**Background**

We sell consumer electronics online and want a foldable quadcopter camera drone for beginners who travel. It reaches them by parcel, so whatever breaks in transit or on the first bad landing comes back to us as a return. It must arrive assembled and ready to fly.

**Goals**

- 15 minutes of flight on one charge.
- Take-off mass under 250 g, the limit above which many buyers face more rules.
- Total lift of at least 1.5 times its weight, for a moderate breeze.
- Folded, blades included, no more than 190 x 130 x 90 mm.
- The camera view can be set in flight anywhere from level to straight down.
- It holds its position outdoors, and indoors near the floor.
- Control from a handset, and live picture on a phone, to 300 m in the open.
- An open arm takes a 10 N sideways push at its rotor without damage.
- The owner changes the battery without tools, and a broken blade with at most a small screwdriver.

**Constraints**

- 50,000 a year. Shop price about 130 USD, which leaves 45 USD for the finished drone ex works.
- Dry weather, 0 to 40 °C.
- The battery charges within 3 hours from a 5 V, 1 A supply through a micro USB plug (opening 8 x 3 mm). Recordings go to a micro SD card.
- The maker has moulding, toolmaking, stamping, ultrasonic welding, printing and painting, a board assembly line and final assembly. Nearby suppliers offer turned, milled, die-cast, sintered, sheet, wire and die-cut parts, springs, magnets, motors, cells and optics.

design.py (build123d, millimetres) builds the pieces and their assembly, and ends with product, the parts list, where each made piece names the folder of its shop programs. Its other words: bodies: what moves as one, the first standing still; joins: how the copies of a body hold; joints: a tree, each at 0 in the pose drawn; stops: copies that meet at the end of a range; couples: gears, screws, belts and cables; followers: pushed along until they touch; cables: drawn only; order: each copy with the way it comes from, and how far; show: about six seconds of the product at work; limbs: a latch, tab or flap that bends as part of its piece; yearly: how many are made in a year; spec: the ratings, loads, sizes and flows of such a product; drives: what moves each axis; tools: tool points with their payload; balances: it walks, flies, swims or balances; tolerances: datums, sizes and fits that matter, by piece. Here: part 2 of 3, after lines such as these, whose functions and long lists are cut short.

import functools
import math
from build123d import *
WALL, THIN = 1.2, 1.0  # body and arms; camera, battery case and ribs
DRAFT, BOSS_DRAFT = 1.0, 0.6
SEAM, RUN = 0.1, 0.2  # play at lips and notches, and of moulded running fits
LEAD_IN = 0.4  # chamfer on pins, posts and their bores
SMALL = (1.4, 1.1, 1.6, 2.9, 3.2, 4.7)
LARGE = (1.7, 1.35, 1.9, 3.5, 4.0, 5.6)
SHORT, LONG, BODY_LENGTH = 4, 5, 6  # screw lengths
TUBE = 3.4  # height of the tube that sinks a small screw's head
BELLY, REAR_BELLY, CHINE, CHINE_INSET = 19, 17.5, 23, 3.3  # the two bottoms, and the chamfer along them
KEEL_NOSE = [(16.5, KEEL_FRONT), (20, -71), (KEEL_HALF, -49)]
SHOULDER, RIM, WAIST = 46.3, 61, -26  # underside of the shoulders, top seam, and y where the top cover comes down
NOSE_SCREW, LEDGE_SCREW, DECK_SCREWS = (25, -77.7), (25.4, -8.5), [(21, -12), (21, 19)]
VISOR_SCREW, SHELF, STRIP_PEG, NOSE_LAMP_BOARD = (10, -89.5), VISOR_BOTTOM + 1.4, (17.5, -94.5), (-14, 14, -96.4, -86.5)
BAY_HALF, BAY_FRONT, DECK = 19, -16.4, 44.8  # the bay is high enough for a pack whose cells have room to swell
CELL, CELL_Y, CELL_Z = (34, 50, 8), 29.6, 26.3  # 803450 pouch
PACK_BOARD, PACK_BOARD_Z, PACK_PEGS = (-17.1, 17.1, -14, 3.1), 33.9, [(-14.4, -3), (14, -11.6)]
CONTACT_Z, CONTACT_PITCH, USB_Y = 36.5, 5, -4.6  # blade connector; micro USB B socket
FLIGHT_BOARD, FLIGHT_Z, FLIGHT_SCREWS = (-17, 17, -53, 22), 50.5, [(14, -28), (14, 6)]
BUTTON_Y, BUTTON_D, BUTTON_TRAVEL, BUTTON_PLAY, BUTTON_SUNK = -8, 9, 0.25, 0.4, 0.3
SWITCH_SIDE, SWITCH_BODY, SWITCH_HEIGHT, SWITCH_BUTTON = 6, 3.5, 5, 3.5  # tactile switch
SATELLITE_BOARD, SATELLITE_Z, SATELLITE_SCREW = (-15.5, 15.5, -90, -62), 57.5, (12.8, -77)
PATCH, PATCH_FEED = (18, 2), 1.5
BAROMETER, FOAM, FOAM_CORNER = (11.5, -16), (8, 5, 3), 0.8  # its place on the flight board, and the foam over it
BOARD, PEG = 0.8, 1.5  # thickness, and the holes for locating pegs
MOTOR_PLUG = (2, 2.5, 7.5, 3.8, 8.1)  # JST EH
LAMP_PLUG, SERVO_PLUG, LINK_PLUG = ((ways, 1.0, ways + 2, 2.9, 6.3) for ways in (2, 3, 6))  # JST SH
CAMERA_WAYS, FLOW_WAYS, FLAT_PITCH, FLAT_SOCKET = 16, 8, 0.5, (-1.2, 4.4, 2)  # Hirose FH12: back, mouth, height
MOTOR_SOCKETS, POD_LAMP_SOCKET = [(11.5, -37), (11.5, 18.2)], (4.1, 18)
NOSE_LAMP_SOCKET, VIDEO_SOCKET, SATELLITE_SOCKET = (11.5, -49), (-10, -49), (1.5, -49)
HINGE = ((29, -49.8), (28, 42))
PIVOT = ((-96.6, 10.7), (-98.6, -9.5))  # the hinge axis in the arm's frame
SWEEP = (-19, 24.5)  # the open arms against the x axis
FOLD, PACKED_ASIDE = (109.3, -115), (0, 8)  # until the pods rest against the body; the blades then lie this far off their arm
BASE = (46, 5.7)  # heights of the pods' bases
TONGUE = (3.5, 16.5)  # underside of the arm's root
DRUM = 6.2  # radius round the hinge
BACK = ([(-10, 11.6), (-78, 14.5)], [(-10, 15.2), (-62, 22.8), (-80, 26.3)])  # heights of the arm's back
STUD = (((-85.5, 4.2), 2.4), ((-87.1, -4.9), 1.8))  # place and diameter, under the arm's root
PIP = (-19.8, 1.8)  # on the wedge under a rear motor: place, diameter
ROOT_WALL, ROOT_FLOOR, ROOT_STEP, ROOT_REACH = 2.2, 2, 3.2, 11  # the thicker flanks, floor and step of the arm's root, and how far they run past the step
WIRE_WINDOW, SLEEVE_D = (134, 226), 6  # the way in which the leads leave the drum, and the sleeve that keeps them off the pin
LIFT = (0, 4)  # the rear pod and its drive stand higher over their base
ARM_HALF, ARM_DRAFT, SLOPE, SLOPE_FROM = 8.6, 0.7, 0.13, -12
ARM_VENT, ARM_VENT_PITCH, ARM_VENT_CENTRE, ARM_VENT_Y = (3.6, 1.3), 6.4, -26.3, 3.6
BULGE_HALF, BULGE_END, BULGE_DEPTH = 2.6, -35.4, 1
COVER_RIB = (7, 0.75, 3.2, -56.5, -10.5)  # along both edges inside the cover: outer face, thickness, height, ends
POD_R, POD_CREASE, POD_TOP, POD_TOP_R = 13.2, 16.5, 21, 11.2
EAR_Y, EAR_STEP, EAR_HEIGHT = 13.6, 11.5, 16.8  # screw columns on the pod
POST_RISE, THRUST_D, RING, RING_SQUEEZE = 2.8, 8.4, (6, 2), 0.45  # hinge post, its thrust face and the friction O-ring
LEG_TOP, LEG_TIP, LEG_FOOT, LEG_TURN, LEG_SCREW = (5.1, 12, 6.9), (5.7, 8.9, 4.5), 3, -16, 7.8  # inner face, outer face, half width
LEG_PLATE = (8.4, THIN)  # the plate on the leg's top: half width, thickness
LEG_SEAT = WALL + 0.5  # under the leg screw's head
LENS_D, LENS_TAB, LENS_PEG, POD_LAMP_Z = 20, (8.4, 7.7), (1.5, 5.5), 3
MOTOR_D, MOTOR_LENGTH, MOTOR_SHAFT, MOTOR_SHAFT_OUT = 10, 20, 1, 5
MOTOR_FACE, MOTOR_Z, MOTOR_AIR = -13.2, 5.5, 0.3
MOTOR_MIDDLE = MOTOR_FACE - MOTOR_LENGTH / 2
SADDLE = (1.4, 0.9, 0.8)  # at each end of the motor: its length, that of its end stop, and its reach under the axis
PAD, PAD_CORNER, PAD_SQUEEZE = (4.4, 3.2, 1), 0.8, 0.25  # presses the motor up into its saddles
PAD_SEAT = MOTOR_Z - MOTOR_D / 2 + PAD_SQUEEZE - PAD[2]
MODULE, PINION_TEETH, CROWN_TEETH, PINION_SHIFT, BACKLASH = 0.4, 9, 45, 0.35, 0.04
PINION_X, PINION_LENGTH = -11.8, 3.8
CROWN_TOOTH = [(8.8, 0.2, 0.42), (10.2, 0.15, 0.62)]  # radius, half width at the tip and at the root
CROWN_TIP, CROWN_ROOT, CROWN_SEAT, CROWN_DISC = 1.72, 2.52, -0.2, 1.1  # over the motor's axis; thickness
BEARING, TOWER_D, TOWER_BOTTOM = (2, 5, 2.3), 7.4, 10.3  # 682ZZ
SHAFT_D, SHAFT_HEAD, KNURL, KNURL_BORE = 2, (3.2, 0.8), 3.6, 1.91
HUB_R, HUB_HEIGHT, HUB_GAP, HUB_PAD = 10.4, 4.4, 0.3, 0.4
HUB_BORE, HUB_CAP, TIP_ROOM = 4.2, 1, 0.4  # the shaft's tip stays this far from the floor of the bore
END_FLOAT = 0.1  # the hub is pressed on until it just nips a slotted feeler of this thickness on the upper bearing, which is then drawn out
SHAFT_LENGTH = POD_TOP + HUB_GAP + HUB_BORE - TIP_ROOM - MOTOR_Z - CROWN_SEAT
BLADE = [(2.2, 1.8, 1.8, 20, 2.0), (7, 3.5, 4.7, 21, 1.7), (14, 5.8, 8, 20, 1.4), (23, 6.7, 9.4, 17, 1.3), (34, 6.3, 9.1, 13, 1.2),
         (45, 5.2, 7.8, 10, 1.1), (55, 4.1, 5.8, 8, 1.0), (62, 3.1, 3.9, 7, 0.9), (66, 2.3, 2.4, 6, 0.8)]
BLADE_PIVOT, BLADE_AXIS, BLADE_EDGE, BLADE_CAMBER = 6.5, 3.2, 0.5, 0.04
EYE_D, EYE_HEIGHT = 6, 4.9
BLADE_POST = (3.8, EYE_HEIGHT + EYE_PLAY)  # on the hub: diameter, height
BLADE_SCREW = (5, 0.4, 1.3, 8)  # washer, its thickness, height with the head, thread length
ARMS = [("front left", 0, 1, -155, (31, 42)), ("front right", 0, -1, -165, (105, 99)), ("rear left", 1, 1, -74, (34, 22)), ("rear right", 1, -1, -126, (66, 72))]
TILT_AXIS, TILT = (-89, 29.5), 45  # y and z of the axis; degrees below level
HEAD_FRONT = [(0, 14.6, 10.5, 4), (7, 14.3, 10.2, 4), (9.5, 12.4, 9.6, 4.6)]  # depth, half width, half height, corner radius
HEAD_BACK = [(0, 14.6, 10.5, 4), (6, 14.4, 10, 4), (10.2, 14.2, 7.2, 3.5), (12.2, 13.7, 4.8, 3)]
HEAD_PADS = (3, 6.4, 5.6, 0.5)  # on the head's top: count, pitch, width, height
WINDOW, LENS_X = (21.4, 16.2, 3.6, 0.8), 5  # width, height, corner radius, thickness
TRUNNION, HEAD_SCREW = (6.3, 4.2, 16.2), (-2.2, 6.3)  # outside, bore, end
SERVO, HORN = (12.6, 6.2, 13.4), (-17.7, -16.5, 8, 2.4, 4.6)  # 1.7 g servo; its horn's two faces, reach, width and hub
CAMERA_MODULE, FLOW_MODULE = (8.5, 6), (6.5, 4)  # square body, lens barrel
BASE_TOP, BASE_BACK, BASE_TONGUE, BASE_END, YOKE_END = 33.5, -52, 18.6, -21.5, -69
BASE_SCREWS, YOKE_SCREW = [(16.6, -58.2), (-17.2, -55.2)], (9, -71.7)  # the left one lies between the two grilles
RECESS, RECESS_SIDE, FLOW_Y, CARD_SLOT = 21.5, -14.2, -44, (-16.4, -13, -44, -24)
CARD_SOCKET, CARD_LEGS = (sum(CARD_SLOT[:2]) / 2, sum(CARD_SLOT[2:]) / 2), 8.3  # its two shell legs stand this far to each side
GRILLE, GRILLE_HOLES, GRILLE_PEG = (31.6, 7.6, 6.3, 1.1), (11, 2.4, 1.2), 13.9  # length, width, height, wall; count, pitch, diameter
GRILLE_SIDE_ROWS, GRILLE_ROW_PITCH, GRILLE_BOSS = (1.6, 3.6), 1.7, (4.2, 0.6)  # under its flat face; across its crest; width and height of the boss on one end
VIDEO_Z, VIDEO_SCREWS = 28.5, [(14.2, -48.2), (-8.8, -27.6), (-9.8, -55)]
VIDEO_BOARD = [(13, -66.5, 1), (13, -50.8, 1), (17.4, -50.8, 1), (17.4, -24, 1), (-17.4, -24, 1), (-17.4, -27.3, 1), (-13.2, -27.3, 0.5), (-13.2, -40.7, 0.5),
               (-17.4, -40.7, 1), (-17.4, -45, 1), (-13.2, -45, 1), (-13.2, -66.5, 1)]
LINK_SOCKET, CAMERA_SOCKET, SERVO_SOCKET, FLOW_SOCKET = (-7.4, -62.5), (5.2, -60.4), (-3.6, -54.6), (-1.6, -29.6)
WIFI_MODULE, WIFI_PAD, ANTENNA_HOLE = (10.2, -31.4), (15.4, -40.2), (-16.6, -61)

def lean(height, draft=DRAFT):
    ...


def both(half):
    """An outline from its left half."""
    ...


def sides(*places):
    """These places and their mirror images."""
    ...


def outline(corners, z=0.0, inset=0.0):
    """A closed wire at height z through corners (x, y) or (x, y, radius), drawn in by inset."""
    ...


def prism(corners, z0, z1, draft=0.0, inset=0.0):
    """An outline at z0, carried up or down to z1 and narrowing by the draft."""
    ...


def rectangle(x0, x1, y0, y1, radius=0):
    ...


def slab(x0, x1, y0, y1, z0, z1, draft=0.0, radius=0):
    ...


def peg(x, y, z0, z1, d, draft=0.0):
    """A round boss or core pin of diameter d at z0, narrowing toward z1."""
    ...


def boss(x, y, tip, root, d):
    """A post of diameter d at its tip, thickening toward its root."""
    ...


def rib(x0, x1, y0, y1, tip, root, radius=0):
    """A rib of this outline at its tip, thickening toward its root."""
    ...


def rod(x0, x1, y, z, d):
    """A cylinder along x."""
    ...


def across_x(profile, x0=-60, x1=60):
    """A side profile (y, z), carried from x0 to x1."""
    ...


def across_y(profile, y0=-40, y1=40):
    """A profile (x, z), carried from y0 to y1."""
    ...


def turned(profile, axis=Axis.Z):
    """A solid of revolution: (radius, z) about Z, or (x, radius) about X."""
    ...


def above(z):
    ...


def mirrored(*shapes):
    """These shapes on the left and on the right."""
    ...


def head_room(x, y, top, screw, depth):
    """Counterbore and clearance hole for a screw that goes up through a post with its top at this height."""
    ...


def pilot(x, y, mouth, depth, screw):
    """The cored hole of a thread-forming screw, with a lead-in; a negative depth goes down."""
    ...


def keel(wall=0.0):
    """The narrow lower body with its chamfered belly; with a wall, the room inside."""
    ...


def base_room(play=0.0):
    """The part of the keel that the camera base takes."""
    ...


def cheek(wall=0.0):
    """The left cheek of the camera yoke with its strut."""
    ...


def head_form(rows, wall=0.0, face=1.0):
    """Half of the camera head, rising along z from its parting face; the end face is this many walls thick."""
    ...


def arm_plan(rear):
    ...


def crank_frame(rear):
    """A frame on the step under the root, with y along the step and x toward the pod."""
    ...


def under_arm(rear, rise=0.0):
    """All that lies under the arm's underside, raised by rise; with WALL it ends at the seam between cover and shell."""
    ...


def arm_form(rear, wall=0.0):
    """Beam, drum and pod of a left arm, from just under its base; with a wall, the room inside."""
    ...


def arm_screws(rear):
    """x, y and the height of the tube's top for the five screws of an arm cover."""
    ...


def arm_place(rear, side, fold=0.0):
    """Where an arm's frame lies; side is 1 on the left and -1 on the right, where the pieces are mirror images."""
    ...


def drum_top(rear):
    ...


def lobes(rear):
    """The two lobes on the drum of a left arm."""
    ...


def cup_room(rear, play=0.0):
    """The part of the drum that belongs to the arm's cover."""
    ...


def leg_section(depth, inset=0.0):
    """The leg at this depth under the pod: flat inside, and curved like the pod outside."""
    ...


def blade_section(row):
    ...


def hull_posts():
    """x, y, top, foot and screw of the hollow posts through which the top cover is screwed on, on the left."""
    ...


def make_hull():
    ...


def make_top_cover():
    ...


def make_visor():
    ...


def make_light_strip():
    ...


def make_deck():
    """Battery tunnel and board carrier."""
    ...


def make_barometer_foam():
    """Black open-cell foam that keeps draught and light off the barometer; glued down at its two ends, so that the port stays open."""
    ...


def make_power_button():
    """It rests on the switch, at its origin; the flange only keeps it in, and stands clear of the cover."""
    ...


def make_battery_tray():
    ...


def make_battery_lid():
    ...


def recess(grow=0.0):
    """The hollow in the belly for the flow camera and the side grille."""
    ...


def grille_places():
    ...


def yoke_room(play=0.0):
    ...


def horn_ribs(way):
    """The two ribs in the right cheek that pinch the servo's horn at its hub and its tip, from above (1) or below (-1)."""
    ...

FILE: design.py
def make_camera_base():
    y, z = TILT_AXIS
    x0, x1, y0, y1 = CARD_SLOT
    with BuildPart() as base:
        add([keel() & base_room(SEAM), *mirrored(cheek())])
        add([keel(WALL), *mirrored(cheek(THIN)), yoke_room(), rod(-17, 17, y, z, TRUNNION[0] + RUN)], mode=Mode.SUBTRACT)
        add([*horn_ribs(-1), recess(THIN), slab(x0 - THIN, -11, y0 - THIN, y1 + THIN, BELLY + 0.5, RECESS + THIN)])
        # tubes for its own screws, and bosses for yoke cover and video board
        sx, sy = YOKE_SCREW
        add([*(boss(*at, BASE_TOP, BELLY + 0.6, LARGE[5]) & keel(0.3) for at in BASE_SCREWS), *mirrored(rib(sx - 1.6, sx + 1.6, sy - 4, sy + 1.6, z, BELLY, 1.5) & keel(WALL / 2))])
        add([boss(*at, VIDEO_Z, BELLY + 0.5, SMALL[4]) for at in VIDEO_SCREWS])
        add([recess(), slab(x0, x1, y0, y1, BELLY - 1, RECESS + 2, 2)], mode=Mode.SUBTRACT)
        # plinth and hood of the flow camera
        add([slab(-6, 6, FLOW_Y - 7, FLOW_Y + 2, RECESS + 0.1, RECESS - 0.9, 5), peg(0, FLOW_Y, RECESS + THIN, BELLY - 0.4, 9.4, 2), *mirrored(slab(3.5, 4.5, FLOW_Y - 12.5, FLOW_Y - 6.5, RECESS + 0.1, RECESS - 0.7))])
        add(Pos(0, FLOW_Y) * turned([(0, BELLY - 1), (3.6, BELLY - 1), (3.5, BELLY + 0.3), (2.6, BELLY + 0.3), (FLOW_MODULE[1] / 2 + 0.05, BELLY + 0.9), (FLOW_MODULE[1] / 2 + 0.05, RECESS + 2), (0, RECESS + 2)]), mode=Mode.SUBTRACT)
        add([*(head_room(*at, BASE_TOP, LARGE, BASE_TOP - BELLY) for at in BASE_SCREWS), *mirrored(pilot(sx, sy, z, -SHORT, SMALL)), *(pilot(*at, VIDEO_Z, -SHORT, SMALL) for at in VIDEO_SCREWS)], mode=Mode.SUBTRACT)
        # peg holes and air slots under the grilles, and the antenna's hole
        for place in grille_places():
            add([place * shape for shape in (*mirrored(peg(GRILLE_PEG, 0, -0.1, WALL + 0.1, 2), slab(1, 6.6, -1.5, 1.5, -0.1, WALL + 0.1, 0, 1)),)], mode=Mode.SUBTRACT)
        add(peg(*ANTENNA_HOLE, BELLY - 1, BELLY + 2, 1.6), mode=Mode.SUBTRACT)
    return base.part


def yoke_bridge(wall=0.0):
    (x0, y0), (x1, y1), _ = KEEL_NOSE
    return prism(both([(x0, y0), (x1, y1), (x1 + 0.9, y1 + 6 + 2 * wall)]), TILT_AXIS[1] - 0.5 - wall, BASE_TOP - 1.1 * wall, DRAFT, wall - 0.06)


def make_yoke_cover():
    y, z = TILT_AXIS
    with BuildPart() as cover:
        add([yoke_bridge(), *mirrored(cheek())])
        add([yoke_bridge(THIN), *mirrored(cheek(THIN)), rod(-17, 17, y, z, TRUNNION[0] + RUN)], mode=Mode.SUBTRACT)
        add([*horn_ribs(1), *mirrored(boss(*YOKE_SCREW, z, BASE_TOP - 0.5, SMALL[5]))])
        add(yoke_room(SEAM), mode=Mode.INTERSECT)
        add([head_room(x, y, -z, SMALL, 4).mirror(Plane.XY) for x, y in sides(YOKE_SCREW)], mode=Mode.SUBTRACT)
    return cover.part


def make_grille():
    """The perforated half-round strip; its flat face lies on z = 0."""
    (length, width, height, wall), (count, pitch, d), (nose, rise) = GRILLE, GRILLE_HOLES, GRILLE_BOSS
    section = both([(width / 2, 0), (width / 2 - lean(height), -height, width / 2 - 0.2)])
    with BuildPart() as grille:
        add(across_x(section, -length / 2, length / 2))
        add(slab(rise - length / 2, length / 2 - 0.01, -width, width, 0, -height - 1, 4), mode=Mode.INTERSECT)
        add(across_x(both([(nose / 2, 0), (nose / 2 - lean(height), 1.4 - height, nose / 2 - 0.2)]), -length / 2, 1.5 - length / 2) & slab(0.01 - length / 2, 0, -width, width, 0, -height, 2))
        inside = Plane.YZ * prism([(y, z + 2 * (z == 0), *r) for y, z, *r in section], -length, length, inset=wall)
        add(inside & slab(1.1 - GRILLE_PEG, GRILLE_PEG - 1.1, -width, width, -height, 2, -2), mode=Mode.SUBTRACT)
        add(mirrored(Pos(GRILLE_PEG, 0) * turned([(0, -0.1), (0.9, -0.1), (0.9, WALL), (0.6, WALL + 0.3), (0, WALL + 0.3)])))
        with BuildSketch(Plane.XY.offset(-2.6)):
            with GridLocations(pitch, GRILLE_ROW_PITCH, count, 3):
                Circle(d / 2)
        extrude(amount=-height, mode=Mode.SUBTRACT)
        with BuildSketch(Plane.XZ):
            with Locations(*[(0, -depth) for depth in GRILLE_SIDE_ROWS]):
                with GridLocations(pitch, 0, count, 1):
                    Circle(d / 2)
        extrude(amount=width, both=True, mode=Mode.SUBTRACT)
    return grille.part


def trunnions():
    outside, _, end = TRUNNION
    return mirrored(rod(HEAD_FRONT[0][1] - THIN / 2, end, 0, 0, outside) & above(0))


def head_screws():
    return [(HEAD_SCREW[0], s * HEAD_SCREW[1]) for s in (1, -1)]


def make_camera_front():
    """The head's front half; the tilt axis is its x axis and the lens looks along +z."""
    width, height, radius, thick = WINDOW
    face, inside = HEAD_FRONT[-1][0], HEAD_FRONT[-1][0] - 2 * THIN + 0.4
    with BuildPart() as shell:
        add([head_form(HEAD_FRONT), *trunnions()])
        add([head_form(HEAD_FRONT, THIN, 2), rod(-20, 20, 0, 0, TRUNNION[1])], mode=Mode.SUBTRACT)
        # sleeve for the lens barrel, post against the servo, screw bosses
        add([peg(LENS_X, 0, 4.8, inside, CAMERA_MODULE[1] + 2.1, -DRAFT), rib(-10, -3, -0.5, 0.5, SERVO[1] / 2, inside), *(boss(x, y, 0, inside, SMALL[4]) for x, y in head_screws())])
        add([peg(LENS_X, 0, face, 4, CAMERA_MODULE[1] + SEAM, -BOSS_DRAFT), *(pilot(x, y, 0, LONG, SMALL) for x, y in head_screws())], mode=Mode.SUBTRACT)
        with BuildSketch(Plane.XY.offset(face)):
            RectangleRounded(width + 2 * RUN, height + 2 * RUN, radius + RUN)
        extrude(amount=-thick - RUN, mode=Mode.SUBTRACT)
    return shell.part


def make_camera_back():
    """The head's back half, rising along +z from the seam."""
    half, top, (count, pitch, width, height) = SERVO[1] / 2, -HEAD_BACK[0][2], HEAD_PADS
    with BuildPart() as shell:
        add([head_form(HEAD_BACK), *trunnions()])
        with GridLocations(pitch, 0, count, 1):
            add(slab(-width / 2, width / 2, top - height, top + 0.8, 0, 4.5, 4))
        add([head_form(HEAD_BACK, THIN), rod(-20, 20, 0, 0, TRUNNION[1])], mode=Mode.SUBTRACT)
        pocket = [rib(-11, -1, s * (half + 0.12), s * (half + 1.12), 1, 13) for s in (1, -1)] + [rib(0.15, 1.15, -2, 2, 4, 13)]  # the servo is glued between these
        add([shape & head_form(HEAD_BACK, THIN / 2) for shape in (*pocket, *(boss(x, y, 0, 13, SMALL[5]) for x, y in head_screws()))])
        add([head_room(x, y, 0, SMALL, 12).mirror(Plane.XY) for x, y in head_screws()], mode=Mode.SUBTRACT)
    return shell.part


def make_camera_window():
    width, height, radius, thick = WINDOW
    with BuildPart() as window:
        with BuildSketch():
            RectangleRounded(width, height, radius)
        extrude(amount=thick)
    return window.part


# Arms

def wire_window(rear):
    return Pos(*PIVOT[rear]) * Rot(0, 0, WIRE_WINDOW[rear]) * slab(3, 9, -2.6, 2.6, TONGUE[rear] + POST_RISE, TONGUE[rear] + 8)


def lens_tab(play=0.0):
    half, top = LENS_TAB
    return Plane.YZ * prism([(-half - play, 0), (half + play, 0), (half - 0.3 + play, top + play, 1.2), (0.3 - half - play, top + play, 1.2)], 6, 20)


def root_liner(rear):
    """What thickens the shell's flanks between the drum and the first screws."""
    rooms = [prism(arm_plan(rear), -3, 28, ARM_DRAFT, ROOT_WALL), peg(*PIVOT[rear], 30, -3, 2 * DRUM - WALL, -BOSS_DRAFT), *(peg(x, y, z, -3, SMALL[5] + SEAM, -DRAFT) for x, y, z in arm_screws(rear)[1:3])]
    return crank_frame(rear) * slab(-40, ROOT_REACH, -40, 60, 27, -2, BOSS_DRAFT) - rooms


def motor_room(rear):
    """The motor with the air round it."""
    return rod(MOTOR_FACE - MOTOR_LENGTH - MOTOR_AIR, MOTOR_FACE + MOTOR_AIR, 0, MOTOR_Z + LIFT[rear], MOTOR_D + 2 * MOTOR_AIR)


def sleeve_end(rear):
    return TONGUE[rear] + POST_RISE + 0.3


@functools.cache
def arm_shell(rear):
    lift, (px, py), top = LIFT[rear], PIVOT[rear], BACK[rear][-1][1]
    axis, roof = MOTOR_Z + lift, POD_TOP + lift
    r, bore, width = SMALL[5] / 2 - 0.05, BEARING[1] / 2 + SEAM, BEARING[2]
    column = turned([(0, TUBE), (r, TUBE), (r - 0.15, EAR_STEP - 0.4), (1.55, EAR_STEP), (1.45, EAR_HEIGHT - 0.5), (1, EAR_HEIGHT), (0, EAR_HEIGHT)])
    web = slab(-1.1, 1.1, -EAR_Y, EAR_Y, TUBE + 1, EAR_HEIGHT - 0.8, DRAFT)
    with BuildPart() as shell:
        add([arm_form(rear), Pos(0, EAR_Y) * column, Pos(0, -EAR_Y) * column, web, peg(px, py, top - 0.5, top + 0.7, RING[0] + 0.2, 5), *lobes(rear)])
        add([arm_form(rear, WALL) - root_liner(rear), under_arm(rear, WALL), cup_room(rear), wire_window(rear), *(peg(0, s * EAR_Y, 0, TUBE, SMALL[5] + 2 * SEAM) for s in (1, -1)), *[lens_tab(SEAM)] * rear], mode=Mode.SUBTRACT)
        # slots over the motor, through which the rotor blows
        add(motor_room(rear), mode=Mode.SUBTRACT)
        with BuildSketch(Plane.XY.offset(axis)):
            with Locations((MOTOR_MIDDLE, 0)):
                with GridLocations(ARM_VENT_PITCH - 0.8, 2 * ARM_VENT_Y, 3, 2):
                    RectangleRounded(ARM_VENT[0], ARM_VENT[1] + 0.7, 0.5)
        extrude(amount=15, mode=Mode.SUBTRACT)
        # bearing tower, the motor's saddles with their end stops, screw bosses, and the sleeve round the hinge pin
        length, stop, reach = SADDLE
        ends = [MOTOR_MIDDLE + s * (MOTOR_LENGTH / 2 + SEAM) for s in (1, -1)]
        seat = Plane.YZ * prism([(-MOTOR_D / 2 + 0.02, axis - 5), (MOTOR_D / 2 - 0.02, axis - 5), (MOTOR_D / 2 - 0.02, axis), (-MOTOR_D / 2 + 0.02, axis)], ends[1] - 2, ends[0] + 2)
        seat += [rod(ends[1], ends[0], 0, axis, MOTOR_D - 0.04), slab(ends[1] - 2, ends[0] + 2, -4.5, 4.5, axis - 1, axis + 2)]
        seat += across_x([(-MOTOR_D / 2 - LEAD_IN, axis - reach - 0.1), (MOTOR_D / 2 + LEAD_IN, axis - reach - 0.1), (0, axis - reach - 0.1 + MOTOR_D / 2 + LEAD_IN)], ends[1], ends[0])
        saddles = [rib(x - s * length, x + s * stop, -10, 10, axis - reach, 30) - seat for x, s in zip(ends, (1, -1))]
        posts = [rib(x - 1.6, x + 1.6, min(y - 1.6, 3 * y), max(y + 1.6, 3 * y), z, 30, 1.55) if y else boss(x, y, z, 30, SMALL[4]) for x, y, z in arm_screws(rear)[:3]]
        add([boss(0, 0, TOWER_BOTTOM + lift, roof - 0.5, TOWER_D), *(shape & arm_form(rear, WALL / 2) for shape in (*saddles, *posts)), boss(px, py, sleeve_end(rear), top - 0.5, SLEEVE_D)])
        low = TOWER_BOTTOM + lift
        add(turned([(0, low - 0.01), (bore + 0.25, low - 0.01), (bore, low + 0.3), (bore, low + width), (2.1, low + width), (2, roof - width), (bore, roof - width), (bore, roof - 0.3), (bore + 0.25, roof + 0.01), (0, roof + 0.01)]), mode=Mode.SUBTRACT)
        # crush ribs that grip the bearings
        with PolarLocations(BEARING[1] / 2 + 0.46, 6):
            add([turned([(0, mouth), (0.25, mouth), (0.5, mouth + 0.5 * way), (0.5, mouth + (width + 0.2) * way), (0, mouth + (width + 0.2) * way)]) for mouth, way in ((low + 0.1, 1), (roof - 0.1, -1))])
        low, high, r = sleeve_end(rear) - 0.1, top + 0.7, (LARGE[4] + 0.25) / 2
        wide = r + lean(high - low, BOSS_DRAFT)
        add(Pos(px, py) * turned([(0, low), (r, low), (wide, high - LEAD_IN), (wide + LEAD_IN + 0.1, high + 0.1), (0, high + 0.1)]), mode=Mode.SUBTRACT)
        add([pilot(x, y, z, LONG - 0.5, SMALL) for x, y, z in arm_screws(rear)], mode=Mode.SUBTRACT)
    return shell.part


def trough(rear):
    """The hollow in the cover under the motor."""
    half, width = PAD[0] / 2 + RUN, PAD[1] / 2 + SEAM
    if rear:
        return slab(BULGE_END + THIN, MOTOR_MIDDLE - half - 1, THIN - BULGE_HALF, BULGE_HALF - THIN, 1.7, 6, -2)
    return motor_room(rear) + slab(MOTOR_MIDDLE - half, MOTOR_MIDDLE + half, -width, width, PAD_SEAT, 3)


def leg_frame():
    """The curb and the grid of ribs in the front cover that carry the leg's root to the pod's screws."""
    r, top = POD_R - WALL - 0.3, MOTOR_Z + 0.8
    curb = turned([(r - 1.3, 0.5), (r, 0.5), (r - 0.06, top), (r - 1.24, top)]) & rib(-3.8, 20, -20, 20, top + 1, 0)
    ribs = [shape for s in (1, -1) for shape in (rib(2.6 * s, 3.7 * s, -15, 15, top, 0.5), rib(-3, 15, 2.6 * s, 3.7 * s, top, 0.5))]
    return [curb, *(shape & peg(0, 0, 0, top + 1, 2 * r - 1.2) for shape in ribs), slab(3, r - 0.9, -3, 3, 0.5, LEG_SEAT)]

@functools.cache
def arm_cover(rear):
    seat, turn = TONGUE[rear] + POST_RISE, Rot(0, 0, LEG_TURN)
    with BuildPart() as cover:
        add(arm_form(rear) & under_arm(rear, WALL))
        add(under_arm(rear), mode=Mode.SUBTRACT)
        # the lower half of the drum, and a thicker floor and step that carry its load into the shell's flanks
        inset = ROOT_WALL + SEAM + lean(seat + 3, ARM_DRAFT)
        between = prism(arm_plan(rear), 0, seat, 0, inset) - under_arm(rear, WALL / 2) - [peg(x, y, z, 30, SMALL[4] + 2 * RUN, -DRAFT) for x, y, z in arm_screws(rear)[1:3]]
        add([arm_form(rear) & cup_room(rear, -0.04), between & crank_frame(rear) * slab(-40, ROOT_STEP, -40, 60, 0, seat + 1, BOSS_DRAFT)])
        add(between & under_arm(rear, ROOT_FLOOR) & crank_frame(rear) * slab(0, ROOT_REACH, -40, 60, 0, 40))
        add([prism(arm_plan(rear), seat, seat + 4, -BOSS_DRAFT, WALL + lean(seat + 1, ARM_DRAFT)), wire_window(rear)], mode=Mode.SUBTRACT)
        if rear:  # a wedge under the motor with a plinth for its pad, and three gussets in the step
            add([slab(BULGE_END, -15, -BULGE_HALF, BULGE_HALF, 5, 0.5, 2) & under_arm(rear, WALL / 2), peg(PIP[0], 0, 0.6, 0.15, PIP[1], 25)])
            add(Pos(MOTOR_MIDDLE, 0) * rib(-PAD[0] / 2, PAD[0] / 2, -PAD[1] / 2, PAD[1] / 2, PAD_SEAT + LIFT[rear], 1.5, PAD_CORNER))
            add([crank_frame(rear) * across_y([(0.6, TONGUE[1] - 2.2), (0.6, TONGUE[1] + 0.3), (-1.6, TONGUE[1] + 0.3)], y - 0.45, y + 0.45) for y in (5, 11, 17)])
        else:
            add([slab(BULGE_END, 0, -BULGE_HALF, BULGE_HALF, 0.3, -BULGE_DEPTH, 5), turned([(0, 0.3), (4.9, 0.3), (4.8, -1.4), (4.3, -1.9), (0, -1.9)])])
            add([turn * shape for shape in leg_frame()])
        add(peg(*STUD[rear][0], TONGUE[rear] + 0.3, TONGUE[rear] - 0.45, STUD[rear][1], 25))
        add(trough(rear), mode=Mode.SUBTRACT)
        with BuildSketch(Plane.XY.offset(-1)):
            with Locations((ARM_VENT_CENTRE, 0)):
                with GridLocations(ARM_VENT_PITCH, 2 * ARM_VENT_Y, 4, 2):
                    RectangleRounded(*ARM_VENT, 0.3)
        extrude(amount=7, mode=Mode.SUBTRACT)
        # two ribs that locate it and stiffen it under the motor, and screw tubes
        face, thick, height, x0, x1 = COVER_RIB
        inside = [rib(x0, x1, s * face, s * (face - thick), 12, 0) & under_arm(rear, WALL + height) for s in (1, -1)]
        add([shape - under_arm(rear, 0.3) for shape in (*inside, *(boss(x, y, z, 0, SMALL[5] - 0.1) for x, y, z in arm_screws(rear)[:3]))])
        add([peg(x, y, 0, z, SMALL[5], BOSS_DRAFT) for x, y, z in arm_screws(rear)[3:]])
        add([peg(*PIVOT[rear], TONGUE[rear] - 0.5, seat + 0.5, LARGE[5] + RUN + 0.05), *(head_room(x, y, z, SMALL, 3.5) for x, y, z in arm_screws(rear))], mode=Mode.SUBTRACT)
        if rear:
            add(peg(0, 0, -1, 2, LENS_D + RUN), mode=Mode.SUBTRACT)
        else:  # hole for pressing the shaft out; notch and screw hole for the leg
            add([peg(0, 0, -2, 2, 4, 2), turn * slab(3.3, 6, -1.2, 1.2, 0, -3), turn * peg(LEG_SCREW, 0, -1, 2, LARGE[2])], mode=Mode.SUBTRACT)
    return cover.part


def other_hand(part):
    with BuildPart() as twin:
        add(part)
        mirror(about=Plane.XZ, mode=Mode.REPLACE)
    return twin.part


def make_front_left_arm():
    return arm_shell(0)


def make_front_right_arm():
    return other_hand(arm_shell(0))


def make_rear_left_arm():
    return arm_shell(1)


def make_rear_right_arm():
    return other_hand(arm_shell(1))


def make_front_left_cover():
    return arm_cover(0)


def make_front_right_cover():
    return other_hand(arm_cover(0))


def make_rear_left_cover():
    return arm_cover(1)


def make_rear_right_cover():
    return other_hand(arm_cover(1))


def make_leg():
    ankle = BASE[0] - LEG_FOOT
    with BuildPart() as leg:
        add([Solid.make_loft([leg_section(0), leg_section(ankle)], True), Solid.make_loft([leg_section(ankle, 0.2), leg_section(BASE[0], 0.35)], True)])
        add(peg(0, 0, 0, -LEG_PLATE[1], 2 * POD_R, 2) & slab(LEG_TOP[0], 20, -LEG_PLATE[0], LEG_PLATE[0], 0, -2, 2))
        add(Solid.make_loft([leg_section(-0.1, 1.3), leg_section(22, 1.6)], True) - rib(0, POD_R, -1.7, 1.7, 1, -30), mode=Mode.SUBTRACT)  # two pockets
        add(across_y([(3.4, 0), (3.7, -12), (LEG_TOP[0] + 0.6, -14), (LEG_TOP[0] + 0.6, 0)]) & slab(0, POD_R, -1.1, 1.1, 0, -15, BOSS_DRAFT))  # the rib that keys it to the cover
        add(pilot(LEG_SCREW, 0, 0, -LONG, LARGE), mode=Mode.SUBTRACT)
    return leg.part


def make_pod_lens():
    r = LENS_D / 2
    with BuildPart() as lens:
        with BuildSketch(Plane.XZ):
            Polygon((0, -0.7), (1.3, -0.7), (1.6, -1.1), (r - 0.7, -1), (r, -0.4), (r, WALL), (r + 1, WALL), (r + 1, WALL + THIN), (r - 1.2, WALL + THIN), (r - 1.3, 0.3), (0, 0.3), align=None)
        revolve(axis=Axis.Z)
        # the tab that lights the pod's outer side
        add(turned([(r + 0.5, WALL), (POD_R - 0.04, WALL), (POD_R - 0.18, 9), (POD_R - WALL - 0.1, 9), (POD_R - WALL - 0.2, WALL + THIN), (r + 0.5, WALL + THIN)]) & lens_tab())
        x, y = LENS_PEG
        add([shape for s in (1, -1) for shape in (peg(x, s * y, 0, POD_LAMP_Z, 2.6), peg(x, s * y, POD_LAMP_Z, POD_LAMP_Z + 1.2, PEG - SEAM))])
    return lens.part


# Rotors

def make_pinion():
    """Involute teeth, 20 degrees."""
    angle, pitch = math.radians(20), MODULE * PINION_TEETH / 2
    tip, root = pitch + MODULE * (0.85 + PINION_SHIFT), pitch - MODULE * (1.25 - PINION_SHIFT)
    base = pitch * math.cos(angle)

    def point(radius, tooth, side):
        pressure = math.acos(min(base / radius, 1))
        half = (math.pi / 2 + 2 * PINION_SHIFT * math.tan(angle) - BACKLASH / MODULE) / PINION_TEETH + math.tan(angle) - angle - math.tan(pressure) + pressure
        return Vector(-radius, 0).rotate(Axis.Z, 360 * tooth / PINION_TEETH + side * math.degrees(half))

    with BuildPart() as pinion:
        with BuildSketch():
            with BuildLine():
                for tooth in range(PINION_TEETH):
                    for side in (-1, 1):
                        Line(point(root, tooth, side), point(base, tooth, side))
                        ThreePointArc(*(point(radius, tooth, side) for radius in (base, (base + tip) / 2, tip)))
                    Line(point(tip, tooth, -1), point(tip, tooth, 1))
                    Line(point(root, tooth, 1), point(root, tooth + 1, -1))
            make_face()
        extrude(amount=PINION_LENGTH)
        with Locations(Plane.XY.rotated((180, 0, 0))):
            CounterSinkHole(MOTOR_SHAFT / 2 - 0.03, MOTOR_SHAFT / 2 + 0.15)
    return pinion.part


def make_crown_gear():
    """Its origin lies on the motor's axis, and its teeth point down. They and the pinion's get a plastic-safe grease at assembly."""
    top, bore, rim = TOWER_BOTTOM - MOTOR_Z, KNURL_BORE / 2, CROWN_TOOTH[1][0] + 0.1
    tooth = Solid.make_loft([Wire.make_polygon([(r, -tip, CROWN_TIP), (r, tip, CROWN_TIP), (r, root, CROWN_ROOT), (r, -root, CROWN_ROOT)]) for r, tip, root in CROWN_TOOTH], True)
    with BuildPart() as gear:
        with BuildSketch(Plane.XZ):
            Polygon((bore, CROWN_SEAT + 0.2), (bore + 0.2, CROWN_SEAT), (2.1, CROWN_SEAT), (2.2, CROWN_ROOT), (rim, CROWN_ROOT), (rim, CROWN_ROOT + CROWN_DISC), (2.1, CROWN_ROOT + CROWN_DISC),
                    (2, top - 0.4), (1.4, top - 0.4), (1.4, top), (bore, top), align=None)
        revolve(axis=Axis.Z)
        with PolarLocations(0, CROWN_TEETH):
            add(tooth)
        with PolarLocations(5.4, 5):
            Hole(1.8)
    return gear.part


def make_rotor_shaft():
    """Headed, knurled for gear and hub, then ground so that the crests pass the bearings; z = 0 is the head's bearing face."""
    r, (head, height) = SHAFT_D / 2, SHAFT_HEAD
    with BuildPart() as shaft:
        with BuildSketch(Plane.XZ):
            Polygon((0, -height), (head / 2 - 0.2, -height), (head / 2, 0.2 - height), (head / 2, 0), (r, 0), (r, SHAFT_LENGTH - 0.3), (r - 0.2, SHAFT_LENGTH), (0, SHAFT_LENGTH), align=None)
        revolve(axis=Axis.Z)
    return shaft.part


def make_motor_pad():
    """Cut from self-adhesive rubber strip."""
    with BuildPart() as pad:
        with BuildSketch():
            RectangleRounded(*PAD[:2], PAD_CORNER)
        extrude(amount=PAD[2])
    return pad.part


def make_rotor_hub():
    bore, roof, pad, sole, (post, height) = KNURL_BORE / 2, HUB_HEIGHT - WALL, HUB_HEIGHT + HUB_PAD, END_FLOAT - HUB_GAP, BLADE_POST
    with BuildPart() as hub:
        with BuildSketch(Plane.XZ):
            Polygon((bore, sole + 0.3), (bore + 0.2, sole), (1.5, sole), (1.6, 0.2), (2.1, 0.2), (2.2, roof), (HUB_R - 1.5, roof), (HUB_R - 1.1, 0), (HUB_R, 0),
                    (HUB_R - 0.3, HUB_HEIGHT - 0.6), (HUB_R - 0.9, HUB_HEIGHT), (2.2, HUB_HEIGHT), (1.8, HUB_BORE + HUB_CAP), (0, HUB_BORE + HUB_CAP), (0, HUB_BORE), (bore, HUB_BORE), align=None)
        revolve(axis=Axis.Z)
        # each blade swings on a post, which takes its pull; the screw runs through it and on into a boss under the roof
        r = post / 2
        pivot = turned([(0, roof + 0.5), (EYE_D / 2 - 0.2, roof + 0.5), (EYE_D / 2 - 0.2, pad), (r + 0.25, pad), (r, pad + 0.25), (r - lean(height, BOSS_DRAFT), pad + height - 0.2), (r - 0.25, pad + height), (0, pad + height)])
        add(mirrored(rib(BLADE_PIVOT - r, HUB_R - 0.9, -r, r, 1.2, roof + 0.2, 1.4), Pos(BLADE_PIVOT, 0) * pivot))
        add(mirrored(pilot(BLADE_PIVOT, 0, pad + height, 1 - pad - height, LARGE)), mode=Mode.SUBTRACT)
    return hub.part


@functools.cache
def make_anticlockwise_blade():
    r, bore = EYE_D / 2, (BLADE_POST[0] + RUN) / 2
    with BuildPart() as blade:
        add(Solid.make_loft([blade_section(row) for row in BLADE]))
        with BuildSketch(Plane.XZ):
            Polygon((bore + 0.25, 0), (r - 0.1, 0), (r, BLADE_AXIS), (r - 0.05, EYE_HEIGHT - 0.2), (r - 0.25, EYE_HEIGHT), (bore, EYE_HEIGHT), (bore, 0.25), align=None)
        revolve(axis=Axis.Z)
    return blade.part


def make_clockwise_blade():
    return other_hand(make_anticlockwise_blade())


# Bare boards

def board(corners, thickness, holes, d):
    with BuildPart() as plate:
        with BuildSketch():
            add(Face(outline(corners)))
            with Locations(*holes):
                Circle(d / 2, mode=Mode.SUBTRACT)
        extrude(amount=thickness, dir=(0, 0, 1))
    return plate.part


# Outline, thickness, holes and their diameter. The satellite and pod lamp boards lie upside down.
BOARDS = {"flight": (rectangle(*FLIGHT_BOARD, 2), BOARD, sides(*FLIGHT_SCREWS), SMALL[2]),
          "video": (VIDEO_BOARD, BOARD, VIDEO_SCREWS, SMALL[2]),
          "satellite": (rectangle(*SATELLITE_BOARD, 2), BOARD, sides(SATELLITE_SCREW), SMALL[2]),
          "battery": (rectangle(*PACK_BOARD, 1), BOARD, PACK_PEGS, PEG),
          "nose lamp": (rectangle(*NOSE_LAMP_BOARD, 1), BOARD, sides(VISOR_SCREW), SMALL[2]),
          "pod lamp": (rectangle(-5, 5, -7.6, 7.6, 2), BOARD, [(0, LENS_PEG[1]), (0, -LENS_PEG[1])], PEG)}


def make_flight_board():
    return board(*BOARDS["flight"])


def make_video_board():
    return board(*BOARDS["video"])


def make_satellite_board():
    return board(*BOARDS["satellite"])


def make_battery_board():
    return board(*BOARDS["battery"])


def make_nose_lamp_board():
    return board(*BOARDS["nose lamp"])


def make_pod_lamp_board():
    return board(*BOARDS["pod lamp"])


# Bought parts

def make_screw(screw, length):
    """Pan-head thread-forming screw with a cross recess."""
    d = screw[0]
    head, height = 0.95 * d, 0.83 * d
    with BuildPart() as part:
        with BuildSketch(Plane.XZ):
            Polygon((0, -length), (0.1 * d, -length), (d / 2, 0.8 * d - length), (d / 2, 0), (head, 0), (head, 0.55 * height), (0.68 * head, height), (0, height), align=None)
        revolve(axis=Axis.Z)
        with BuildSketch(Plane.XY.offset(height)):
            Rectangle(d, 0.25 * d)
            Rectangle(0.25 * d, d)
        extrude(amount=-0.55 * height, mode=Mode.SUBTRACT)
    return part.part


def make_blade_screw():
    """Washer-head thread-forming screw; z = 0 is the washer's face."""
    washer, thick, height, length = BLADE_SCREW
    r, head = LARGE[0] / 2, 0.95 * LARGE[0]
    with BuildPart() as part:
        with BuildSketch(Plane.XZ):
            Polygon((0, -length), (0.2, -length), (r, 1 - length), (r, 0), (washer / 2, 0), (washer / 2, thick), (head, thick), (head, height - 0.4), (head - 0.5, height), (0, height), align=None)
        revolve(axis=Axis.Z)
        with BuildSketch(Plane.XY.offset(height)):
            Rectangle(2, 0.45)
            Rectangle(0.45, 2)
        extrude(amount=-0.8, mode=Mode.SUBTRACT)
    return part.part


def make_bearing_ring(inner):
    bore, outside, width = BEARING
    r0, r1 = (bore / 2, 1.45) if inner else (1.5, outside / 2)
    with BuildPart() as ring:
        with BuildSketch(Plane.XZ):
            if inner:
                Polygon((r0, 0), (r1, 0), (r1, width), (r0, width), align=None)
            else:  # with its two shields
                Polygon((r0, 0.15), (2.1, 0.15), (2.1, 0), (r1, 0), (r1, width), (2.1, width), (2.1, width - 0.15), (r0, width - 0.15), align=None)
        revolve(axis=Axis.Z)
    return ring.part


def make_friction_ring():
    with BuildPart() as ring:
        Torus(sum(RING) / 2, RING[1] / 2)
    return ring.part


def make_motor_can():
    with BuildPart() as can:
        Cylinder(MOTOR_D / 2, MOTOR_LENGTH, align=(Align.CENTER, Align.CENTER, Align.MAX))
        fillet(can.edges().group_by(Axis.Z)[-1], 0.4)
        with Locations((0, 0, 0.2)):
            Cylinder(1.5, 0.6)
        with Locations((0, 0, -MOTOR_LENGTH)):
            Cylinder(MOTOR_D / 2 - 0.5, 0.8, mode=Mode.SUBTRACT)
        with Locations((0, 0, 0.5)):
            Hole(MOTOR_SHAFT / 2 + 0.03, MOTOR_LENGTH - 1.5)
    return can.part


def make_motor_shaft():
    with BuildPart() as shaft:
        with Locations((0, 0, MOTOR_SHAFT_OUT)):
            Cylinder(MOTOR_SHAFT / 2, MOTOR_SHAFT_OUT + MOTOR_LENGTH - 3, align=(Align.CENTER, Align.CENTER, Align.MAX))
        chamfer(shaft.edges().group_by(Axis.Z)[-1], 0.1)
    return shaft.part


def make_servo_case():
    """Its output lies on the x axis and points to -x."""
    height, width, length = SERVO
    with BuildPart() as case:
        add(across_x(rectangle(-width / 2, width / 2, width / 2 - length, width / 2, 0.6), -height, 0))
        add(rod(-height - 0.6, -height, 0, 0, 3.9))
        add(rod(-height - 1, -height + 3, 0, 0, 2.56), mode=Mode.SUBTRACT)
    return case.part


def make_servo_horn():
    x0, x1, reach, width, hub = HORN
    with BuildPart() as horn:
        add([rod(x0, 2.9 - SERVO[0], 0, 0, 2.5), rod(x0, x1, 0, 0, hub), across_x(rectangle(0, reach, -width / 2, width / 2, 0.8), x0, x1)])
    return horn.part


def make_camera_module(square, barrel, length):
    """Lens holder and barrel; z = 0 is the holder's front face, and the lens looks along +z."""
    with BuildPart() as module:
        Box(square, square, 0.4 * square, align=(Align.CENTER, Align.CENTER, Align.MAX))
        with BuildSketch(Plane.XZ):
            Polygon((0, 0), (barrel / 2, 0), (barrel / 2, length), (barrel / 2 - 0.5, length), (barrel / 5, length - 0.6), (0, length - 0.4), align=None)
        revolve(axis=Axis.Z)
    return module.part


def make_cell():
    width, length, thick = CELL
    with BuildPart() as cell:
        Box(width, length, thick, align=(Align.CENTER, Align.CENTER, Align.MIN))
        fillet(cell.edges().filter_by(Axis.Y), 0.3 * thick)
    return cell.part


def make_connector(ways, pitch, length, width, height):
    """A keyed top-entry socket with its plug in."""
    with BuildPart() as connector:
        Box(length, width, height - 2, align=(Align.CENTER, Align.CENTER, Align.MIN))
        with Locations((0, 0, height - 2)):
            Box(length - 0.8, width - 0.8, 2, align=(Align.CENTER, Align.CENTER, Align.MIN))
        with Locations((0, width / 2, height - 3)):
            Box(0.8, 0.8, 2, mode=Mode.SUBTRACT)
        with Locations((0, 0, height)):
            with GridLocations(pitch, 0, ways, 1):
                Box(0.7 * pitch, 0.7 * pitch, 2, mode=Mode.SUBTRACT)
    return connector.part


def make_flat_socket(ways):
    """A flip-lock socket for a flat cable, with its mouth toward -y."""
    back, mouth, height = FLAT_SOCKET
    half = (ways + 1) * FLAT_PITCH / 2
    with BuildPart() as socket:
        add(slab(-half - 1.3, half + 1.3, -mouth, -back, 0, height))
        add(slab(-half, half, -mouth, -1, 0.7, 1.1), mode=Mode.SUBTRACT)
    return socket.part


def blades(play=0.0):
    return mirrored(slab(CONTACT_PITCH / 2 - 0.3 - play, CONTACT_PITCH / 2 + 0.3 + play, 0.5, 5.4 + play, -1 - play, 1 + play))


def make_battery_plug():
    """Two blades in a body that slides into the deck's notch; y = 0 is the wall's inner face."""
    with BuildPart() as plug:
        add([slab(-5.02, 5.02, -2.2, 1, -2.5, 2.5), slab(-7, 7, -2.2, -THIN - 0.2, -2.5, 2.5), slab(-7, 7, 0.05, 1, -2.5, 2.5), *blades()])
    return plug.part


def make_battery_socket():
    with BuildPart() as socket:
        add(slab(-6, 6, 1.05, 7, PACK_BOARD_Z + BOARD - CONTACT_Z, 1.8))
        add(blades(0.05), mode=Mode.SUBTRACT)
    return socket.part


def make_card_socket():
    """Push-push socket for a micro SD card, 11 x 15, with its mouth downward. It stands in a notch of the board, whose top is z = 0; its two shell legs are soldered through the board's ears."""
    mouth = RECESS - VIDEO_Z - BOARD
    with BuildPart() as socket:
        add([slab(-1.3, 1.3, -6.5, 6.5, mouth, mouth + 14), slab(1, 3.5, -4.4, 4.4, 0, 0.3), slab(-0.9, 0.9, -CARD_LEGS - 0.8, CARD_LEGS + 0.8, 0, 0.6)])
        add(slab(-0.55, 0.55, -5.6, 5.6, mouth, mouth + 13), mode=Mode.SUBTRACT)
    return socket.part


def make_patch_antenna():
    side, height = PATCH
    with BuildPart() as patch:
        with BuildSketch():
            RectangleRounded(side, side, 1.5)
        extrude(amount=height)
        with Locations((0, 0, height)):
            Box(side - 4, side - 4, 0.1)
            with Locations((0, PATCH_FEED)):
                Cylinder(0.9, 1)
    return patch.part


def make_switch_body():
    with BuildPart() as body:
        Box(SWITCH_SIDE, SWITCH_SIDE, SWITCH_BODY, align=(Align.CENTER, Align.CENTER, Align.MIN))
        with GridLocations(SWITCH_SIDE + 1.4, 4.5, 2, 2):
            Box(1.6, 0.7, 0.3, align=(Align.CENTER, Align.CENTER, Align.MIN))
        with Locations((0, 0, SWITCH_BODY)):
            Hole(SWITCH_BUTTON / 2 + 0.1, 0.8 + BUTTON_TRAVEL)
    return body.part


def make_switch_button():
    with BuildPart() as button:
        with Locations((0, 0, SWITCH_BODY - 0.8)):
            Cylinder(SWITCH_BUTTON / 2, SWITCH_HEIGHT - SWITCH_BODY + 0.8, align=(Align.CENTER, Align.CENTER, Align.MIN))
        chamfer(button.edges().group_by(Axis.Z)[-1], 0.15)
    return button.part


# Places

HEAD = Pos(0, *TILT_AXIS) * Rot(90 + TILT, 0, 0)
FLIP = Rot(0, 180, 0)
FRAMES = [arm_place(rear, side) for _, rear, side, *_ in ARMS]
DRIVES = [frame * Pos(0, 0, LIFT[arm[1]]) for frame, arm in zip(FRAMES, ARMS)]
MOTORS = [drive * Pos(MOTOR_FACE, 0, MOTOR_Z) * Rot(0, 90, 0) for drive in DRIVES]
HUBS = [Pos((drive * Pos(0, 0, POD_TOP + HUB_GAP)).position) * Rot(0, 0, arm[3]) for drive, arm in zip(DRIVES, ARMS)]
SPINS = [side if rear else -side for _, rear, side, *_ in ARMS]  # 1 is anticlockwise from above
EYES = [[hub * Rot(0, 0, 180 * k) * Pos(BLADE_PIVOT, 0, HUB_HEIGHT + HUB_PAD) * Rot(0, 0, swing) for k, swing in enumerate(arm[4])] for hub, arm in zip(HUBS, ARMS)]
BEARINGS = [drive * Pos(0, 0, z) for drive in DRIVES for z in (TOWER_BOTTOM, POD_TOP - BEARING[2])]
LEGS = [frame * Rot(0, 0, arm[2] * LEG_TURN) for frame, arm in zip(FRAMES[:2], ARMS)]
FLIGHT_TOP, VIDEO_TOP = FLIGHT_Z + BOARD, VIDEO_Z + BOARD
SATELLITE_PLUG_Y = SATELLITE_BOARD[3] - 3

if __name__ == "__main__":
    short, long, body_screw = make_screw(SMALL, SHORT), make_screw(SMALL, LONG), make_screw(LARGE, BODY_LENGTH)
    grille, leg, lens, lamp_board, cell, ring = make_grille(), make_leg(), make_pod_lens(), make_pod_lamp_board(), make_cell(), make_friction_ring()
    can, motor_shaft, pinion, crown, shaft, hub = make_motor_can(), make_motor_shaft(), make_pinion(), make_crown_gear(), make_rotor_shaft(), make_rotor_hub()
    outer_ring, inner_ring, blade_screw, pad = make_bearing_ring(False), make_bearing_ring(True), make_blade_screw(), make_motor_pad()
    anticlockwise, clockwise = make_anticlockwise_blade(), make_clockwise_blade()
    motor_plug, lamp_plug, link_plug = make_connector(*MOTOR_PLUG), make_connector(*LAMP_PLUG), make_connector(*LINK_PLUG)
    assembly = Compound(children=[
        Pos(0, 0, 0) * make_hull(),  # Hull-1
        Pos(0, 0, 0) * make_top_cover(),  # Top cover-1
        Pos(0, 0, 0) * make_visor(),  # Visor-1
        Pos(0, 0, 0) * make_light_strip(),  # Light strip-1
        Pos(0, 0, 0) * make_deck(),  # Deck-1
        *[Pos(x, y, top - WALL) * FLIP * body_screw for x, y, top, *_ in sides(*hull_posts()[:3])],  # Body screw
        *[Pos(x, y, SHOULDER + TUBE - WALL) * FLIP * long for x, y in sides(LEDGE_SCREW)],  # Ledge screw
        *[Pos(x, y, DECK + WALL) * long for x, y in sides(*DECK_SCREWS)],  # Deck screw
        Pos(0, 0, SHELF) * make_nose_lamp_board(),  # Nose lamp board-1
        *[Pos(x, y, SHELF + BOARD) * long for x, y in sides(VISOR_SCREW)],  # Visor screw
        Pos(0, 0, FLIGHT_Z) * make_flight_board(),  # Flight board-1
        *[Pos(x, y, FLIGHT_TOP) * short for x, y in sides(*FLIGHT_SCREWS)],  # Flight board screw
        Pos(*BAROMETER, FLIGHT_TOP) * make_barometer_foam(),  # Barometer foam-1
        *[Pos(x, y, FLIGHT_TOP) * motor_plug for x, y in sides(*MOTOR_SOCKETS)],  # Motor connector
        *[Pos(x, y, FLIGHT_TOP) * lamp_plug for x, y in [*sides(POD_LAMP_SOCKET), NOSE_LAMP_SOCKET]],  # Lamp connector
        *[Pos(x, y, FLIGHT_TOP) * link_plug for x, y in (VIDEO_SOCKET, SATELLITE_SOCKET)],  # Link connector
        Pos(*LINK_SOCKET, VIDEO_TOP) * link_plug,  # Link connector-3
        Pos(0, SATELLITE_PLUG_Y, SATELLITE_Z) * FLIP * link_plug,  # Link connector-4
        Pos(0, BUTTON_Y, FLIGHT_TOP) * make_switch_body(),  # Switch body-1
        Pos(0, BUTTON_Y, FLIGHT_TOP) * make_switch_button(),  # Switch plunger-1
        Pos(0, BUTTON_Y, FLIGHT_TOP + SWITCH_HEIGHT) * make_power_button(),  # Power button-1
        Pos(0, 0, SATELLITE_Z + BOARD) * FLIP * make_satellite_board(),  # Satellite board-1
        Pos(0, SATELLITE_SCREW[1], SATELLITE_Z + BOARD) * make_patch_antenna(),  # Patch antenna-1
        *[Pos(x, y, SATELLITE_Z) * FLIP * short for x, y in sides(SATELLITE_SCREW)],  # Satellite board screw
        Pos(0, BAY_FRONT, CONTACT_Z) * make_battery_plug(),  # Battery plug-1
        Pos(0, 0, 0) * make_battery_tray(),  # Battery tray-1
        Pos(0, 0, 0) * make_battery_lid(),  # Battery lid-1
        Pos(0, CELL_Y, CELL_Z) * cell,  # Cell-1
        Pos(0, CELL_Y, CELL_Z + 2 * CELL[2]) * FLIP * cell,  # Cell-2
        Pos(0, 0, PACK_BOARD_Z) * make_battery_board(),  # Battery board-1
        Pos(0, BAY_FRONT, CONTACT_Z) * make_battery_socket(),  # Battery socket-1
        Pos(0, 0, 0) * make_camera_base(),  # Camera base-1
        Pos(0, 0, 0) * make_yoke_cover(),  # Yoke cover-1
        *[Pos(x, y, BASE_TOP - WALL) * FLIP * body_screw for x, y in BASE_SCREWS],  # Base screw
        *[Pos(x, y, TILT_AXIS[1] + WALL) * short for x, y in sides(YOKE_SCREW)],  # Yoke screw
        *[place * grille for place in grille_places()],  # Grille
        Pos(0, 0, VIDEO_Z) * make_video_board(),  # Video board-1
        *[Pos(x, y, VIDEO_TOP) * short for x, y in VIDEO_SCREWS],  # Video board screw
        Pos(*SERVO_SOCKET, VIDEO_TOP) * make_connector(*SERVO_PLUG),  # Servo connector-1
        Pos(*CAMERA_SOCKET, VIDEO_TOP) * make_flat_socket(CAMERA_WAYS),  # Camera connector-1
        Pos(*FLOW_SOCKET, VIDEO_TOP) * Rot(0, 0, 180) * make_flat_socket(FLOW_WAYS),  # Flow connector-1
        Pos(*CARD_SOCKET, VIDEO_TOP) * make_card_socket(),  # Card socket-1
        Pos(0, FLOW_Y, RECESS + THIN) * FLIP * make_camera_module(*FLOW_MODULE, 2.8),  # Flow camera-1
        HEAD * make_camera_front(),  # Camera front-1
        HEAD * Rot(180, 0, 0) * make_camera_back(),  # Camera back-1
        HEAD * Pos(0, 0, HEAD_FRONT[-1][0] - WINDOW[3] - RUN) * make_camera_window(),  # Camera window-1
        HEAD * Pos(LENS_X, 0, 4.8) * make_camera_module(*CAMERA_MODULE, 3.5),  # Main camera-1
        HEAD * make_servo_case(),  # Servo case-1
        Pos(0, *TILT_AXIS) * make_servo_horn(),  # Servo horn-1
        *[HEAD * Pos(x, y, -WALL) * FLIP * long for x, y in head_screws()],  # Camera screw
        FRAMES[0] * make_front_left_arm(),  # Front left arm-1
        FRAMES[1] * make_front_right_arm(),  # Front right arm-1
        FRAMES[2] * make_rear_left_arm(),  # Rear left arm-1
        FRAMES[3] * make_rear_right_arm(),  # Rear right arm-1
        FRAMES[0] * make_front_left_cover(),  # Front left cover-1
        FRAMES[1] * make_front_right_cover(),  # Front right cover-1
        FRAMES[2] * make_rear_left_cover(),  # Rear left cover-1
        FRAMES[3] * make_rear_right_cover(),  # Rear right cover-1
        *[frame * Pos(x, arm[2] * y, z - WALL) * FLIP * long for frame, arm in zip(FRAMES, ARMS) for x, y, z in arm_screws(arm[1])],  # Arm screw
        *[Pos(side * HINGE[rear][0], HINGE[rear][1], drum_top(rear) + (RING[1] - RING_SQUEEZE) / 2) * ring for _, rear, side, *_ in ARMS],  # Friction ring
        *[place * leg for place in LEGS],  # Leg
        *[place * Pos(LEG_SCREW, 0, LEG_SEAT) * body_screw for place in LEGS],  # Leg screw
        *[frame * lens for frame in FRAMES[2:]],  # Pod lens
        *[frame * Pos(LENS_PEG[0], 0, POD_LAMP_Z + BOARD) * FLIP * lamp_board for frame in FRAMES[2:]],  # Pod lamp board
        *[place * can for place in MOTORS],  # Motor can
        *[drive * Pos(MOTOR_MIDDLE, 0, PAD_SEAT) * pad for drive in DRIVES],  # Motor pad
        *[place * motor_shaft for place in MOTORS],  # Motor shaft
        *[place * Pos(0, 0, PINION_X - MOTOR_FACE) * pinion for place in MOTORS],  # Pinion
        *[drive * Pos(0, 0, MOTOR_Z) * crown for drive in DRIVES],  # Crown gear
        *[drive * Pos(0, 0, MOTOR_Z + CROWN_SEAT) * shaft for drive in DRIVES],  # Rotor shaft
        *[place * outer_ring for place in BEARINGS],  # Bearing outer ring
        *[place * inner_ring for place in BEARINGS],  # Bearing inner ring
        *[place * hub for place in HUBS],  # Rotor hub
        *[eye * anticlockwise for eyes, spin in zip(EYES, SPINS) if spin > 0 for eye in eyes],  # Anticlockwise blade
        *[eye * clockwise for eyes, spin in zip(EYES, SPINS) if spin < 0 for eye in eyes],  # Clockwise blade
        *[eye * Pos(0, 0, BLADE_POST[1]) * blade_screw for eyes in EYES for eye in eyes],  # Blade screw
    ])


# The product

UP, DOWN, FORE, AFT = [0, 0, 1], [0, 0, -1], [0, -1, 0], [0, 1, 0]
BLACK, MILKY = "#2b2a2c plastic", "#f1f1f4 plastic"


def point(place, *local):
    return [round(v, 3) for v in (place * Pos(*local)).position]


def heading(place, *local):
    return [round(v, 5) for v in (place * Pos(*local)).position - place.position]

def copies(name, first, last=None):
    return [f"{name}-{k}" for k in range(first, (last or first) + 1)]


def made(name, material="ABS", finish=BLACK):
    return {name: {"folder": name.lower().replace(" ", "_"), "material": material, "finish": finish}}


def bought(name, what, material, finish, grams):
    return {name: {"bought": what, "material": material, "finish": finish, "grams": grams}}


def screws(screw, length, *names):
    return {name: {"bought": f"TAPPING {screw[0]}x{length}", "finish": "blackened steel"} for name in names}


def put(names, way, travel=30):
    return {"put": [names] if isinstance(names, str) else names, "from": way, "travel": travel}


def blades_of(k):
    earlier = SPINS[:k].count(SPINS[k])
    return copies("Anticlockwise blade" if SPINS[k] > 0 else "Clockwise blade", 2 * earlier + 1, 2 * earlier + 2)


def straight(k):
    """Both blades of a rotor, swung out."""
    return {f"{ARMS[k][0]} blade {n + 1}": -swing for n, swing in enumerate(ARMS[k][4])}


def packed(k, turns=0):
    """A rotor with both blades laid back along its arm."""
    name, rear, side, angle, (first, second) = ARMS[k]
    turn = (180 - side * (90 - SWEEP[rear] + PACKED_ASIDE[rear]) - angle + 180) % 360 - 180
    return {f"{name} rotor": turn + 360 * turns * SPINS[k], f"{name} blade 1": 88 - first, f"{name} blade 2": -88 - second}


def folded(k):
    return {f"{ARMS[k][0]} fold": FOLD[ARMS[k][1]] * ARMS[k][2]}


def cable(d, finish, stations):
    """A cable through stations (body, point) or (body, point, direction); without one it runs from neighbour to neighbour."""
    through = []
    for k, (body, at, *way) in enumerate(stations):
        before, after = (Vector(stations[min(max(k + s, 0), len(stations) - 1)][1]) for s in (-1, 1))
        way = Vector(way[0]) if way else sum((step.normalized() for step in (Vector(at) - before, after - Vector(at)) if step.length), Vector())
        through.append([body, [round(v, 2) for v in at], [round(v, 3) for v in way.normalized()]])
    return {"d": d, "finish": finish, "through": through}


def two_leads(d, finishes, stations):
    """Two leads side by side: each station is (body, point, spread) or (body, point, spread, direction)."""
    return [cable(d, finish, [(body, tuple(Vector(at) + Vector(spread) * s), *way) for body, at, spread, *way in stations]) for s, finish in zip((1, -1), finishes)]


def link(stations):
    """The six 32 AWG cores between two boards: plus, return and four signals."""
    ways, pitch, *_ = LINK_PLUG
    colours = ("red", "black", "yellow", "green", "blue", "white")
    return [cable(0.5, f"{colour} pvc", [("body", (x - (k - (ways - 1) / 2) * pitch, y, z), way) for (x, y, z), way in stations]) for k, colour in enumerate(colours)]
